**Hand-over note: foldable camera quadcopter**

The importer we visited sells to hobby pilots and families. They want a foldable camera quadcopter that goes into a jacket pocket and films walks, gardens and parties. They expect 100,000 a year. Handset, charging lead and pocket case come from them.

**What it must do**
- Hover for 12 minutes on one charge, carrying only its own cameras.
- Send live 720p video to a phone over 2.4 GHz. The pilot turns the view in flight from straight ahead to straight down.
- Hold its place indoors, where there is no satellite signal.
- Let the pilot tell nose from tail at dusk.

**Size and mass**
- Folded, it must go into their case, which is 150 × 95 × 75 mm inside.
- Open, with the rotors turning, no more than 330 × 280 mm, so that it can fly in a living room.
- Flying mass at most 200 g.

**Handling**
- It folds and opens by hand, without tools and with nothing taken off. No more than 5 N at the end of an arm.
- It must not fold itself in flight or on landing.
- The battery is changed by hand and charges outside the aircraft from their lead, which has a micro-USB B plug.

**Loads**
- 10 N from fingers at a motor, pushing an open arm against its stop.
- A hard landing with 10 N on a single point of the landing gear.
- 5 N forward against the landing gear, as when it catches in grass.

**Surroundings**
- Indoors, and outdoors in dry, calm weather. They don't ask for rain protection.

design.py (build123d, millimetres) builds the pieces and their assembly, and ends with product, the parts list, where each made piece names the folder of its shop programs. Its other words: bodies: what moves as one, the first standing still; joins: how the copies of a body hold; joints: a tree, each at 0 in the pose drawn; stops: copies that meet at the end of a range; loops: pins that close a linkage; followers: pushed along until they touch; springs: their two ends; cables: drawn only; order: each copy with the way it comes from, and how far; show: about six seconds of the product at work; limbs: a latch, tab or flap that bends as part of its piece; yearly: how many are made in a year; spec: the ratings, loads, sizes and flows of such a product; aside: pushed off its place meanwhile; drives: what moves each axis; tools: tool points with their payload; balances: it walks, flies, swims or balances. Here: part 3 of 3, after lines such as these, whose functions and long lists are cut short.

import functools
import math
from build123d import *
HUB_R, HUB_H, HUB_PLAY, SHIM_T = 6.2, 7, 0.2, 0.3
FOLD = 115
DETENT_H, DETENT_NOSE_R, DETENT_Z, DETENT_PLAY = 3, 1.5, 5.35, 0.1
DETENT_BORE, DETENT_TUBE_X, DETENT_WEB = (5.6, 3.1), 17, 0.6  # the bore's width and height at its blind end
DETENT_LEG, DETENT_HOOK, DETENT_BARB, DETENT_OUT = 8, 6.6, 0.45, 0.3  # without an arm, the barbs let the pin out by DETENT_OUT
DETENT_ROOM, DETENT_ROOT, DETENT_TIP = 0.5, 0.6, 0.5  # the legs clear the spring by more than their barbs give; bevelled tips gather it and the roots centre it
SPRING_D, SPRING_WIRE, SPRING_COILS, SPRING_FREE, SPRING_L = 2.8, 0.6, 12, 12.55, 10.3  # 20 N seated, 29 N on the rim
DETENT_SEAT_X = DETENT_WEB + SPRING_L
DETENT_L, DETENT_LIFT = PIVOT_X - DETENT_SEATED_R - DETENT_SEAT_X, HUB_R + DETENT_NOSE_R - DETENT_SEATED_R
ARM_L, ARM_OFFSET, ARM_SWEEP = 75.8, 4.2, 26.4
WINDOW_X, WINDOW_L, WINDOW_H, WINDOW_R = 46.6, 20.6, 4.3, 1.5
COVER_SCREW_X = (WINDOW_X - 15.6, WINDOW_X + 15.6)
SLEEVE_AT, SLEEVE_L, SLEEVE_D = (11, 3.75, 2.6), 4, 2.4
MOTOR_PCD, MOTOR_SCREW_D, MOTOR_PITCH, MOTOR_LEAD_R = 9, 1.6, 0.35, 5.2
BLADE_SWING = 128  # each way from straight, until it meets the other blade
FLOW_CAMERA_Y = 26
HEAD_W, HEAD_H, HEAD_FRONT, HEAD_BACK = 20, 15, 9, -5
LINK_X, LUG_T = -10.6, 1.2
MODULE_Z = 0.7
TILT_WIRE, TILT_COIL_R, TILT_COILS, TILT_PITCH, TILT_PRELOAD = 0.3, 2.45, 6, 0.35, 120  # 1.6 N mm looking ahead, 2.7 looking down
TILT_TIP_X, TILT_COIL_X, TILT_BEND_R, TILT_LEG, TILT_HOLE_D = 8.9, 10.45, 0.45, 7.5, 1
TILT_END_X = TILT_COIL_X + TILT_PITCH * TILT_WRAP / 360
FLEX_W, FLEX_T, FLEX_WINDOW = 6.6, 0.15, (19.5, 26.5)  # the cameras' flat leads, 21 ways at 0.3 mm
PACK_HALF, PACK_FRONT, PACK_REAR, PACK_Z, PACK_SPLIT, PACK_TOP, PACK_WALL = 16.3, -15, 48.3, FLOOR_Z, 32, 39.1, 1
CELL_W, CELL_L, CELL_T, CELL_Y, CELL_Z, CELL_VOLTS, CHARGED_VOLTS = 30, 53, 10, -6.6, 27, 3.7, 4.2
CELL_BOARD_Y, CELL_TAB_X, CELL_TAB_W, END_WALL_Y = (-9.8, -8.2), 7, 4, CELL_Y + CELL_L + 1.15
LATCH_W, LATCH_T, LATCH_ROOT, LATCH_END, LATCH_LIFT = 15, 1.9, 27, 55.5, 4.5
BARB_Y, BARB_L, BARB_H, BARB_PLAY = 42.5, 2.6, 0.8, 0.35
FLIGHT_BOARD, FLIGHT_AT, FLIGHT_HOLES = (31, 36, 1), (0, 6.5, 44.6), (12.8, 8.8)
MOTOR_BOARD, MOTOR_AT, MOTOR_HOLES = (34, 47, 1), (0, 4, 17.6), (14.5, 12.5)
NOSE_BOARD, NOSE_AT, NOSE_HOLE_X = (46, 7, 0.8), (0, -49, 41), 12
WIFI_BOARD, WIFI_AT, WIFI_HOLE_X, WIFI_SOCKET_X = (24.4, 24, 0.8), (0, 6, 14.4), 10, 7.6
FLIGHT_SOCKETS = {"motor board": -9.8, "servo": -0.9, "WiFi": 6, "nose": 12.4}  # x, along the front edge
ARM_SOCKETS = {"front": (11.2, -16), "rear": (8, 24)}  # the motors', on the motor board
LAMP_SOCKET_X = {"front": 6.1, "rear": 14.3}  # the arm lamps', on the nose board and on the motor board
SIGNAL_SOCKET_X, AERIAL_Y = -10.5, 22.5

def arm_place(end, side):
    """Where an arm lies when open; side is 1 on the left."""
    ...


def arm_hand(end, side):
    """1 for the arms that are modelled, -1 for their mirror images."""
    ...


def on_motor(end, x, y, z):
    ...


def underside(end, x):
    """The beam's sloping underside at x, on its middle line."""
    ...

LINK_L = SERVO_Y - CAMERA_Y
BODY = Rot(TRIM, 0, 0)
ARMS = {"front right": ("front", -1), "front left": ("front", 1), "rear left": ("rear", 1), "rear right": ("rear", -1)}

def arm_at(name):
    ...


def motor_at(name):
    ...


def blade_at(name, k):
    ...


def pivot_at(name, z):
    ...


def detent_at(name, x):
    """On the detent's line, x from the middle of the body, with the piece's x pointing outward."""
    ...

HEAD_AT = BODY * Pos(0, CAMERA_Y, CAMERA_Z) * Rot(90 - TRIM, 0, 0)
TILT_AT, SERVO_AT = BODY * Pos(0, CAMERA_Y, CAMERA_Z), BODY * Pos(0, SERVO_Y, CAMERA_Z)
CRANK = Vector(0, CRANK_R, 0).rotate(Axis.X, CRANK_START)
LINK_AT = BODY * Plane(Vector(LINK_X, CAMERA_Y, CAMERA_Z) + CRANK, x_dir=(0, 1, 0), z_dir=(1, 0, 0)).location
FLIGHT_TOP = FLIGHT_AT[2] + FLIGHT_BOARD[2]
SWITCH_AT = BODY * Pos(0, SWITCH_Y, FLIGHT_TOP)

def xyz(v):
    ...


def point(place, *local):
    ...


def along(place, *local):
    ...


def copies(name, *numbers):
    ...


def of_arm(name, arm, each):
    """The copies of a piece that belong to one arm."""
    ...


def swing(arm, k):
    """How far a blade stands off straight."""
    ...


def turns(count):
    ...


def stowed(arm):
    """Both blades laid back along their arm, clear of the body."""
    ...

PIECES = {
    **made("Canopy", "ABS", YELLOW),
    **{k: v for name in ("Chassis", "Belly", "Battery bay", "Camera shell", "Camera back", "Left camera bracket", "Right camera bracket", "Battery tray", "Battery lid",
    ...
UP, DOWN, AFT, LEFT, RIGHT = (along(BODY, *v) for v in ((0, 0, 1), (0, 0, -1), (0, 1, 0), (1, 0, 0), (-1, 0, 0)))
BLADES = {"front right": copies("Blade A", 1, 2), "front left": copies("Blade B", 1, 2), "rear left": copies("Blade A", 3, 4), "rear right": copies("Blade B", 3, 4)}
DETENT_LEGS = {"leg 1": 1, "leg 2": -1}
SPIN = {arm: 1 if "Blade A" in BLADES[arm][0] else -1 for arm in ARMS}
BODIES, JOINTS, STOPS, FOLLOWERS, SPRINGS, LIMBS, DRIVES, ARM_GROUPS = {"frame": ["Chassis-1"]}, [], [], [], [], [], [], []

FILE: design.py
for arm, (end, side) in ARMS.items():
    beam_copy, cover_copy = f"{arm.capitalize()} arm-1", f"{arm.capitalize()} cover-1"
    rear = arm.replace("front", "rear")  # it folds first
    one = lambda name: of_arm(name, arm, 1)[0]
    stator_copies = [one("Motor base"), one("Motor stator"), one("Motor winding"), *of_arm("Motor bearing", arm, 2)]
    rotor_copies = [one("Motor bell"), one("Motor magnets")]
    motor_up, motor_down, folded = along(motor_at(arm), 0, 0, 1), along(motor_at(arm), 0, 0, -1), -FOLD * arm_hand(end, side)
    BODIES[f"{arm} arm"] = [beam_copy, cover_copy, one("Arm window"), one("Arm light board"), one("Wire sleeve"), one("Hinge shim"), *of_arm("Cover screw", arm, 2), *stator_copies, *of_arm("Motor screw", arm, 3)]
    BODIES[f"{arm} rotor"] = rotor_copies + of_arm("Blade screw", arm, 2)
    BODIES[f"{arm} detent"] = [one("Detent pin")]
    JOINTS += [
        {"name": f"{arm} fold", "type": "hinge", "on": "frame", "moves": f"{arm} arm", "at": point(pivot_at(arm, HUB_H / 2)), "axis": UP if folded > 0 else DOWN,
         "range": [0, FOLD], "holds_by": [one("Detent pin"), beam_copy], "lifted": True,
         "after": {**stowed(rear), **({f"{rear} fold": FOLD, **stowed(arm)} if end == "front" else {})}},
        {"name": f"{arm} rotor", "type": "hinge", "on": f"{arm} arm", "moves": f"{arm} rotor", "at": point(motor_at(arm)), "axis": motor_up if SPIN[arm] > 0 else motor_down},
        {"name": f"{arm} detent", "type": "slide", "on": "frame", "moves": f"{arm} detent", "at": point(detent_at(arm, DETENT_TUBE_X - 2)), "axis": LEFT if side > 0 else RIGHT, "range": [-DETENT_LIFT - 0.1, 0]}]
    for k, blade in enumerate(BLADES[arm]):
        BODIES[f"{arm} blade {k + 1}"] = [blade]
        JOINTS.append({"name": f"{arm} blade {k + 1}", "type": "hinge", "on": f"{arm} rotor", "moves": f"{arm} blade {k + 1}", "at": point(blade_at(arm, k), 0, 0, 2), "axis": motor_up,
                       "range": [-BLADE_SWING - swing(arm, k), BLADE_SWING - swing(arm, k)], "after": {f"{arm} blade {2 - k}": -swing(arm, 1 - k)}, "holds_by": "load"})  # free; the spin swings it straight
    STOPS += [{"joint": f"{arm} fold", "at": angle, "between": [beam_copy, "Chassis-1" if end == "front" else "Belly-1"]} for angle in (0, FOLD)]
    FOLLOWERS.append({"joint": f"{arm} detent", "between": [one("Detent pin"), beam_copy], "toward": 1})
    SPRINGS.append({"copy": one("Detent spring"), "from": ["frame", point(detent_at(arm, DETENT_WEB))], "to": [f"{arm} detent", point(detent_at(arm, DETENT_SEAT_X))]})
    for leg_name, way in DETENT_LEGS.items():
        LIMBS.append({"name": f"{arm} detent {leg_name}", "of": one("Detent pin"), "box": [[-DETENT_LEG - 0.5, min(way, 4 * way), -DETENT_H], [-DETENT_ROOT, max(way, 4 * way), DETENT_H]],
                      "at": point(detent_at(arm, DETENT_SEAT_X - DETENT_ROOT), 0, way * (SPRING_D / 2 + DETENT_ROOM + DETENT_BORE[0] / 2) / 2, 0), "axis": UP if way > 0 else DOWN, "range": [0, 3.3]})
    DRIVES.append({"joint": f"{arm} rotor", "by": [one("Motor stator"), one("Motor bell")], "rated": 0.004, "peak": 0.0072, "speed": 72000})
    ARM_GROUPS.append({"group": f"{arm} arm", "steps": [
        {"put": [beam_copy]},
        {"put": stator_copies + rotor_copies, "from": motor_up, "travel": 12},
        {"put": of_arm("Motor screw", arm, 3), "from": motor_down, "travel": 16},
        {"put": [one("Arm light board"), one("Arm window"), one("Wire sleeve")], "from": DOWN, "travel": 12},
        {"put": [cover_copy], "from": DOWN, "travel": 12},
        {"put": of_arm("Cover screw", arm, 2), "from": DOWN, "travel": 10},
        {"put": [one("Hinge shim")], "from": DOWN, "travel": 5}]})

BODIES.update({
    "camera": ["Camera shell-1", "Camera back-1", "Front camera-1", "Camera lens-1", *copies("Camera screw", 1, 2)],
    "servo horn": ["Servo horn-1"],
    "tilt link": ["Tilt link-1"],
    "battery": ["Battery tray-1", "Battery lid-1", "Cell-1", "Cell board-1", "Cell pad-1", "Cell end pad-1"],
    "switch button": ["Switch button-1"]})
JOINTS += [
    {"name": "tilt servo", "type": "hinge", "on": "frame", "moves": "servo horn", "at": point(SERVO_AT, LINK_X + 2, 0, 0), "axis": LEFT, "range": [0, 90]},
    {"name": "tilt link", "type": "hinge", "on": "servo horn", "moves": "tilt link", "at": point(LINK_AT, LINK_L, 0, 1), "axis": LEFT},
    {"name": "camera tilt", "type": "hinge", "on": "frame", "moves": "camera", "at": point(HEAD_AT), "axis": LEFT},
    {"name": "battery", "type": "slide", "on": "frame", "moves": "battery", "at": point(BODY, 0, 15, PACK_SPLIT), "axis": AFT, "range": [0, 70], "comes_out": True, "after": {"latch": LATCH_LIFT}},
    {"name": "switch", "type": "slide", "on": "frame", "moves": "switch button", "at": point(SWITCH_AT, 0, 0, 3), "axis": DOWN, "range": [0, 0.25]}]
SPRINGS.append({"copy": "Tilt spring-1", "from": ["frame", point(TILT_AT, TILT_END_X, TILT_LEG, TILT_COIL_R)], "to": ["camera", point(TILT_AT, TILT_TIP_X, CRANK.Y, CRANK.Z)]})
LIMBS.append({"name": "latch", "of": "Battery tray-1", "box": [[-LATCH_W / 2 - 0.5, LATCH_ROOT, PACK_Z - 2], [LATCH_W / 2 + 0.5, LATCH_END + 0.5, PACK_Z + LATCH_T + 0.2]],
              "at": point(BODY, 0, LATCH_ROOT, PACK_Z + LATCH_T / 2), "axis": LEFT, "range": [0, LATCH_LIFT]})
DRIVES.append({"joint": "tilt servo", "by": ["Servo case-1", "Servo horn-1"], "rated": 0.01, "peak": 0.03, "speed": 300})


def on(body, place, *points):
    return [(body, Vector(point(place, *p))) for p in points]


def lead(d, colours, *runs):
    """One wire of each colour, laid round a line through the points of the runs."""
    stations, colours = [station for run in runs for station in run], colours.split()
    ways = [(stations[min(k + 1, len(stations) - 1)][1] - stations[max(k - 1, 0)][1]).normalized() for k in range(len(stations))]
    asides, radius = [Vector(1, 2, 3)], d / 2 / math.sin(math.pi / len(colours)) if len(colours) > 1 else 0
    for way in ways:
        asides.append((asides[-1] - way * asides[-1].dot(way)).normalized())
    return [{"d": d, "finish": f"{colour} rubber",
             "through": [[body, xyz(at + aside.rotate(Axis((0, 0, 0), way), 360 * n / len(colours)) * radius), xyz(way)] for (body, at), way, aside in zip(stations, ways, asides[1:])]}
            for n, colour in enumerate(colours)]


def arm_leads(arm):
    """The motor's three 24 AWG wires and the lamp pair: down the beam, round the pivot, and each through a loop to its own plug."""
    end, side = ARMS[arm]
    (x, y), lamp_x = ARM_SOCKETS[end], LAMP_SOCKET_X[end]
    way = -1  # away from the window
    lane = ARM_OFFSET + 3 * way
    in_arm = lambda *points: on(f"{arm} arm", arm_at(arm), *((u, arm_hand(end, side) * v, w) for u, v, w in points))
    in_body = lambda points: on("frame", BODY, *((side * u, v, w) for u, v, w in points))
    beside = lambda height, *places: [(u, lane, underside(end, u).origin.Z + height) for u in places]
    along_sleeve = lambda aside, lower: [(SLEEVE_AT[0] + u, SLEEVE_AT[1] + aside, SLEEVE_AT[2] - lower) for u in (SLEEVE_L + 3, SLEEVE_L, 0)]
    round_pivot = lambda z: [(u, v, z) for u, v in ((6.2, 2.95), (4.65, 1.05), (4.05, -1.55), (2.55, -3.5), (0, -4.33), (-2.8, -3.65), (-5.8, -2.8))]
    plug_z, hub_z, nose_z = MOTOR_AT[2] + MOTOR_BOARD[2] + 1, arm_place(end, side).position.Z, NOSE_AT[2] + NOSE_BOARD[2] + 1.5
    if end == "front":
        phase_loop = [(16.4, -22.6, hub_z + 1.4), (14.2, -25.6, 38.8), (14.6, -29, 35.8), (15.6, -28.4, 31.4), (14.8, -24.8, 28.2), (12.6, -23.8, 24.6), (x + 0.1, -22.6, plug_z + 1.1), (x, y - 2.4, plug_z)]
        lamp_loop = [(16, -21.2, hub_z - 0.1), (11.8, -23, hub_z), (10.4, -29, 39.6), (8.6, -37, 41), (lamp_x, -42.5, nose_z - 0.1), (lamp_x, NOSE_AT[1] + 3, nose_z)]
    else:
        phase_loop = [(16.6, 32, 17.3), (14.8, 35.8, 17.3), (11.4, 38, 17.3), (x + 0.3, 35.8, 17.3), (x, 32.2, 17.35), (x, 29.8, 18.45), (x, 27.5, plug_z - 0.1), (x, y + 1.6, plug_z)]
        lamp_loop = [(16.4, 32, 16), (14.6, 36, 15.4), (11.6, 35.6, 15), (12.2, 32, 16), (lamp_x - 0.3, 29.6, 18.6), (lamp_x, y + 2.4, plug_z)]
    pod = [tuple(on_motor(end, -MOTOR_LEAD_R - u, way * v, w)) for u, v, w in ((0, 0, -0.4), (-0.2, 0, -3.2), (0.7, 0.3, -5.4), (3, 1.1, -6.4))]
    phases = in_arm(*pod, *beside(4.6, COVER_SCREW_X[1], WINDOW_X, COVER_SCREW_X[0]), (25, ARM_OFFSET + way, 2.8), *along_sleeve(0, 0), (8.4, 3.5, 2.15), *round_pivot(1.75))
    lamp = in_arm((WINDOW_X, ARM_OFFSET + way, underside(end, WINDOW_X).origin.Z + 3.6), *beside(3.1, WINDOW_X - 7, COVER_SCREW_X[0]), (25, ARM_OFFSET + 1.6 * way, 1.5),
                  *along_sleeve(1.6, 0.8), (9.4, 4.1, 1.5), (7.9, 3.7, 0.7), *round_pivot(0.45))
    return lead(0.85, "black red blue", phases, in_body(phase_loop)) + lead(0.45, "white black", lamp, in_body(lamp_loop))


def flat_lead(*runs):
    """A camera's flat lead, by its two edges and its middle; runs: (body, place, points as y and z)."""
    return [cable for x in (-FLEX_W / 2, 0, FLEX_W / 2) for cable in lead(FLEX_T, "orange", *(on(body, place, *((x, y, z) for y, z in points)) for body, place, points in runs))]


def flight_lead(name, d, colours, *route):
    x, y, z = FLIGHT_SOCKETS[name], FLIGHT_AT[1] - FLIGHT_BOARD[1] / 2, FLIGHT_TOP + 1.5
    return lead(d, colours, on("frame", BODY, (x, y + 1, z), (x, y - 1.5, z), *route))


WIFI_PLUG_Z = WIFI_AT[2] + WIFI_BOARD[2] + 0.7

product = {
    "name": "Folding camera quadcopter",
    "yearly": 100000,
    "balances": True,
    "pieces": PIECES,
    "bodies": BODIES,
    "joins": [*([f"{arm.capitalize()} lens-1", "Canopy-1", "glue"] for arm in ARMS),
              ["Downward camera-1", "Belly-1", "glue"], ["Camera lens-1", "Front camera-1", "glue"], ["Battery connector-1", "Motor board-1", "solder"], ["Switch body-1", "Flight board-1", "solder"],
              *([cap, "Chassis-1" if ARMS[arm][0] == "front" else "Belly-1", "press"] for arm in ARMS for cap in of_arm("Pivot cap", arm, 1)),
              *([shim, f"{arm.capitalize()} arm-1", "glue"] for arm in ARMS for shim in of_arm("Hinge shim", arm, 1)),
              ["Barometer pad-1", "Canopy-1", "glue"], ["Cell pad-1", "Cell-1", "glue"], ["Cell end pad-1", "Cell-1", "glue"],  # self-adhesive, and drawn uncompressed
              ["Battery lid-1", "Battery tray-1", "weld"]],  # ultrasonic; the ridge that melts away is not drawn
    # The blade screws have a nylon patch like the motor screws, since liquid locker cracks ABS, and the hinges are greased; neither is listed
    "joints": JOINTS,
    "stops": STOPS,
    "loops": [{"between": ["tilt link", "camera"], "at": point(LINK_AT, 0, 0, 1), "axis": LEFT}],
    "followers": FOLLOWERS,
    "springs": SPRINGS,
    "limbs": LIMBS,
    "drives": DRIVES,
    "tools": [{"on": "Camera lens-1", "at": point(HEAD_AT, 0, 0, HEAD_FRONT), "payload_kg": 0}],
    # Rails: 3.7 V (4.2 V charged) from the cell through the 20 A blade connector to the motor board, 5.5 A in hover and 14 A at most. A 1.5 A fuse guards the flight lead, which takes 0.7 A.
    #   3.3 V, 0.1 A from a regulator on each of the two boards feeds controllers, sensors and radio; the WiFi module makes its own for both cameras.
    # Motors: six transistors, a 10 milliohm shunt and a controller each on the motor board, by the motor's own lead and plug; the rotor is sensed by its back EMF.
    #   Hover takes 8,700 rpm and 1.8 A in the winding; full throttle at 3.7 V gives 11,700 rpm and 0.73 N at 3 A. The controller reads the shunt and holds the winding to 3.3 A
    #   (12,300 rpm on a charged cell), which is 2.7 A rms in each 4 A contact; it shuts off a rotor that is held.
    # Lamps, on the switched 3.7 V: the rear arms' (red) by the motor board, the front arms' (white) by the nose board, behind a 0.2 A resettable fuse on each. Nose board, servo and WiFi module: the flight board, each by its own lead.
    # Inertial sensor, barometer, power switch and tail lamps sit on the flight board. Each camera has a 21-way flat lead to the WiFi module: supply, ground, clock, control and video.
    # The power switch and the handset's stop command end the throttle signals, which stops all four motors; only pulling the battery isolates them. There is no brake, encoder or fan.
    # Each round lead ends in a keyed plug, wired pin to pin, and each flat one in a locking socket; the plugs are not drawn
    "cables": [
        *(cable for arm in ARMS for cable in arm_leads(arm)),
        *flight_lead("motor board", 0.55, "red black white yellow green blue orange", (-9.4, -18.8, 45), (-8.6, -22.4, 36), (-8.6, -24.4, 21.5), (-9.4, -23, 17.6), (SIGNAL_SOCKET_X, -19, MOTOR_AT[2] - 1.5)),
        *flight_lead("servo", 0.55, "brown red orange", (-1.2, -18.6, 45), (-2.2, -21, 38), (-2.9, -21.2, 29), (-2.9, -22.9, 25.4)),
        *flight_lead("nose", 0.45, "white black", (11.6, -16, 48.1), (9, -23, 49.6), (6, -31, 49.2), (1.5, -39, 45), (0, NOSE_AT[1] + 3, NOSE_AT[2] + NOSE_BOARD[2] + 1.5)),
        *flight_lead("WiFi", 0.55, "black red white", (6.4, -18.6, 45), (7.6, -20.8, 36), (7.8, -20.4, 24), (7.8, -20.4, 17.9), (7.7, -18.2, 15.8), (7.6, -13, 15.6), (WIFI_SOCKET_X, WIFI_AT[1] - 11.5, WIFI_PLUG_Z)),
        *flat_lead(("camera", HEAD_AT, [(-4.2, MODULE_Z + 0.4), (-5.6, -0.4), (-5.85, -4), (-5.7, -6.5), (-3.6, -8)]),
                   ("frame", BODY, [(-45.2, 20.6), (-44.4, 23.6), (-42.6, 25), (-41.15, 23.2), (-40.95, 18.8), (-40.2, 16.85), (-38.4, 16.1), (-30, 15.6), (-18, 15), (WIFI_AT[1] - 11.5, WIFI_PLUG_Z)])),
        *flat_lead(("frame", BODY, [(FLOW_CAMERA_Y - 1, 11.9), (22.8, 14.4), (20.4, WIFI_PLUG_Z), (WIFI_AT[1] + 11.5, WIFI_PLUG_Z)])),
        *(tab for x, colour in ((CELL_TAB_X, "red"), (-CELL_TAB_X, "black")) for tab in  # the cell's tabs, through the gaps in the lid's bulkhead
          lead(0.2, colour, on("battery", BODY, *((x, y, PACK_SPLIT + 1) for y in (CELL_Y, CELL_BOARD_Y[1]))))),
        *lead(0.6, "grey", on("frame", BODY, (0, AERIAL_Y, FLIGHT_TOP + 0.3), (0, 26, 46.1), (0, 35, 43.2), (0, 49, 41))),  # aerials, a quarter wave long
        *lead(0.6, "grey", on("frame", BODY, (-8, WIFI_AT[1] + 11, WIFI_PLUG_Z - 0.2), (-8, 22, 15), (-8, 32, 12.4), (-3, 42, 11.5)))],
    # Each arm is set against its open stop, where the chamfers of notch and nose push the captive detent pin back by DETENT_OUT.
    # The cameras' leads are plugged into the WiFi module before the motor board covers it. The flight leads are plugged into WiFi module, motor board and nose board
    #   on the bench, and into the flight board last; each arm's two leads are plugged in as it goes on. The camera head goes on turned up, and winds its spring as it is brought level.
    "order": [
        *ARM_GROUPS,
        {"group": "camera head", "steps": [
            {"put": ["Camera shell-1"]},
            {"put": ["Front camera-1", "Camera lens-1"], "from": [0, 1, 0], "travel": 16},
            {"put": ["Camera back-1"], "from": [0, 1, 0], "travel": 10},
            {"put": copies("Camera screw", 1, 2), "from": [0, 1, 0], "travel": 8}]},
        {"group": "gimbal", "steps": [
            {"put": ["Left camera bracket-1"]},
            {"put": ["Tilt spring-1"], "from": RIGHT, "travel": 8},
            {"put": ["Servo case-1", "Servo horn-1"], "from": RIGHT, "travel": 18},
            {"put": ["@camera head"], "from": RIGHT, "travel": 8},
            {"put": ["Tilt link-1"], "from": RIGHT, "travel": 6},
            {"put": ["Right camera bracket-1"], "from": RIGHT, "travel": 12},
            {"put": ["Gimbal screw-1"], "from": LEFT, "travel": 22}]},
        {"group": "motor board", "steps": [{"put": ["Motor board-1"]}, {"put": ["Battery connector-1"], "from": UP, "travel": 5}]},
        {"group": "flight board", "steps": [{"put": ["Flight board-1"]}, {"put": ["Switch body-1", "Switch button-1"], "from": UP, "travel": 5}]},

        *({"group": name, "steps": [
            {"put": [holder]},
            *({"put": of_arm("Detent spring", arm, 1), "from": LEFT if side > 0 else RIGHT, "travel": 32} for arm, (at, side) in ARMS.items() if at == end),
            *({"put": of_arm("Detent pin", arm, 1), "from": LEFT if side > 0 else RIGHT, "travel": 32,
               "aside": {f"{arm} detent {leg_name}": along(detent_at(arm, 0), 0, -way * DETENT_BARB, 0) for leg_name, way in DETENT_LEGS.items()}} for arm, (at, side) in ARMS.items() if at == end)]}
          for name, holder, end in (("chassis", "Chassis-1", "rear"), ("bay", "Battery bay-1", "front"))),
        {"group": "canopy", "steps": [{"put": ["Canopy-1"]}, {"put": [f"{arm.capitalize()} lens-1" for arm in ARMS], "from": DOWN, "travel": 30}, {"put": ["Barometer pad-1"], "from": DOWN, "travel": 30}]},
        {"group": "cell", "steps": [{"put": ["Cell-1", "Cell board-1"]}, {"put": ["Cell pad-1"], "from": UP, "travel": 5}, {"put": ["Cell end pad-1"], "from": AFT, "travel": 5}]},
        {"group": "battery", "steps": [
            {"put": ["Battery tray-1"]},
            {"put": ["@cell"], "from": UP, "travel": 12},
            {"put": ["Battery lid-1"], "from": UP, "travel": 10}]},
        {"put": ["Belly-1"]},
        {"put": ["Downward camera-1"], "from": [0, 0, 1], "travel": 25},
        {"put": ["WiFi module-1"], "from": UP, "travel": 15},
        {"put": copies("Board screw", 1, 2), "from": UP, "travel": 15},
        {"put": ["@gimbal"], "from": UP, "travel": 15},
        {"put": ["Gimbal screw-2"], "from": UP, "travel": 15},
        {"put": ["@motor board"], "from": UP, "travel": 12},
        {"put": copies("Board screw", 3, 4, 5, 6), "from": UP, "travel": 12},
        {"put": copies("Pivot cap", 3, 4), "from": DOWN, "travel": 15},
        {"put": ["@rear left arm"], "from": UP, "travel": 12},
        {"put": ["@rear right arm"], "from": UP, "travel": 12},
        {"put": ["@chassis"], "from": UP, "travel": 20},
        {"put": copies("Belly screw", 1, 2), "from": DOWN, "travel": 20},
        {"put": ["Nose light board-1"], "from": UP, "travel": 10},
        {"put": copies("Board screw", 7, 8), "from": UP, "travel": 12},
        {"put": copies("Pivot cap", 1, 2), "from": DOWN, "travel": 15},
        {"put": ["@front right arm"], "from": UP, "travel": 12},
        {"put": ["@front left arm"], "from": UP, "travel": 12},
        {"put": ["@bay"], "from": UP, "travel": 28},
        {"put": copies("Pivot screw", 1, 2, 3, 4), "from": UP, "travel": 12},
        {"put": ["@flight board"], "from": UP, "travel": 8},
        {"put": copies("Board screw", 9, 10, 11, 12), "from": UP, "travel": 8},
        {"put": ["@canopy"], "from": UP, "travel": 32},
        {"put": copies("Canopy screw", 1, 2, 3, 4), "from": DOWN, "travel": 20},
        *({"put": put, "from": along(motor_at(arm), 0, 0, 1), "travel": 8} for arm in ARMS for put in (BLADES[arm], of_arm("Blade screw", arm, 2))),
        {"put": ["@battery"], "from": AFT, "travel": 70, "aside": {"latch": along(BODY, 0, 0, BARB_H + 0.1)}}],
    "show": [{"move": {joint: angle for arm in ARMS for joint, angle in stowed(arm).items()}, "seconds": 0.6},
             *({"move": {f"{end} {side} fold": angle for side in ("left", "right")}, "seconds": 0.7} for end, angle in (("rear", FOLD), ("front", FOLD), ("front", 0), ("rear", 0))),
             {"light": True, "seconds": 0.3},
             {"move": {**turns(1), **{f"{arm} blade {k + 1}": -swing(arm, k) for arm in ARMS for k in (0, 1)}}, "seconds": 0.8, "steady": True},
             {"move": {**turns(4), "tilt servo": 90}, "seconds": 1.2, "steady": True},
             {"move": {**turns(7), "tilt servo": 0}, "seconds": 1.2, "steady": True}],
    "spec": {"grams": 150, "volts": CELL_VOLTS, "watts": 20, "run_hours": 0.2,
             "loads": [*({"on": bell, "newtons": 0.8, "way": [0, 0, 1]} for bell in copies("Motor bell", 1, 2, 3, 4)),  # full thrust
                       *({"joint": f"{arm} fold", "newtons": 10} for arm in ARMS),  # fingers at the motor, against the stop; the detent gives at about 4 N
                       {"on": "Front left cover-1", "newtons": 10, "way": [0, 0, 1]},  # a landing at 25 g
                       {"on": "Front right cover-1", "newtons": 5, "way": [0, -1, 0]}]},  # a leg knocked forward; knocked aft, its arm folds
}
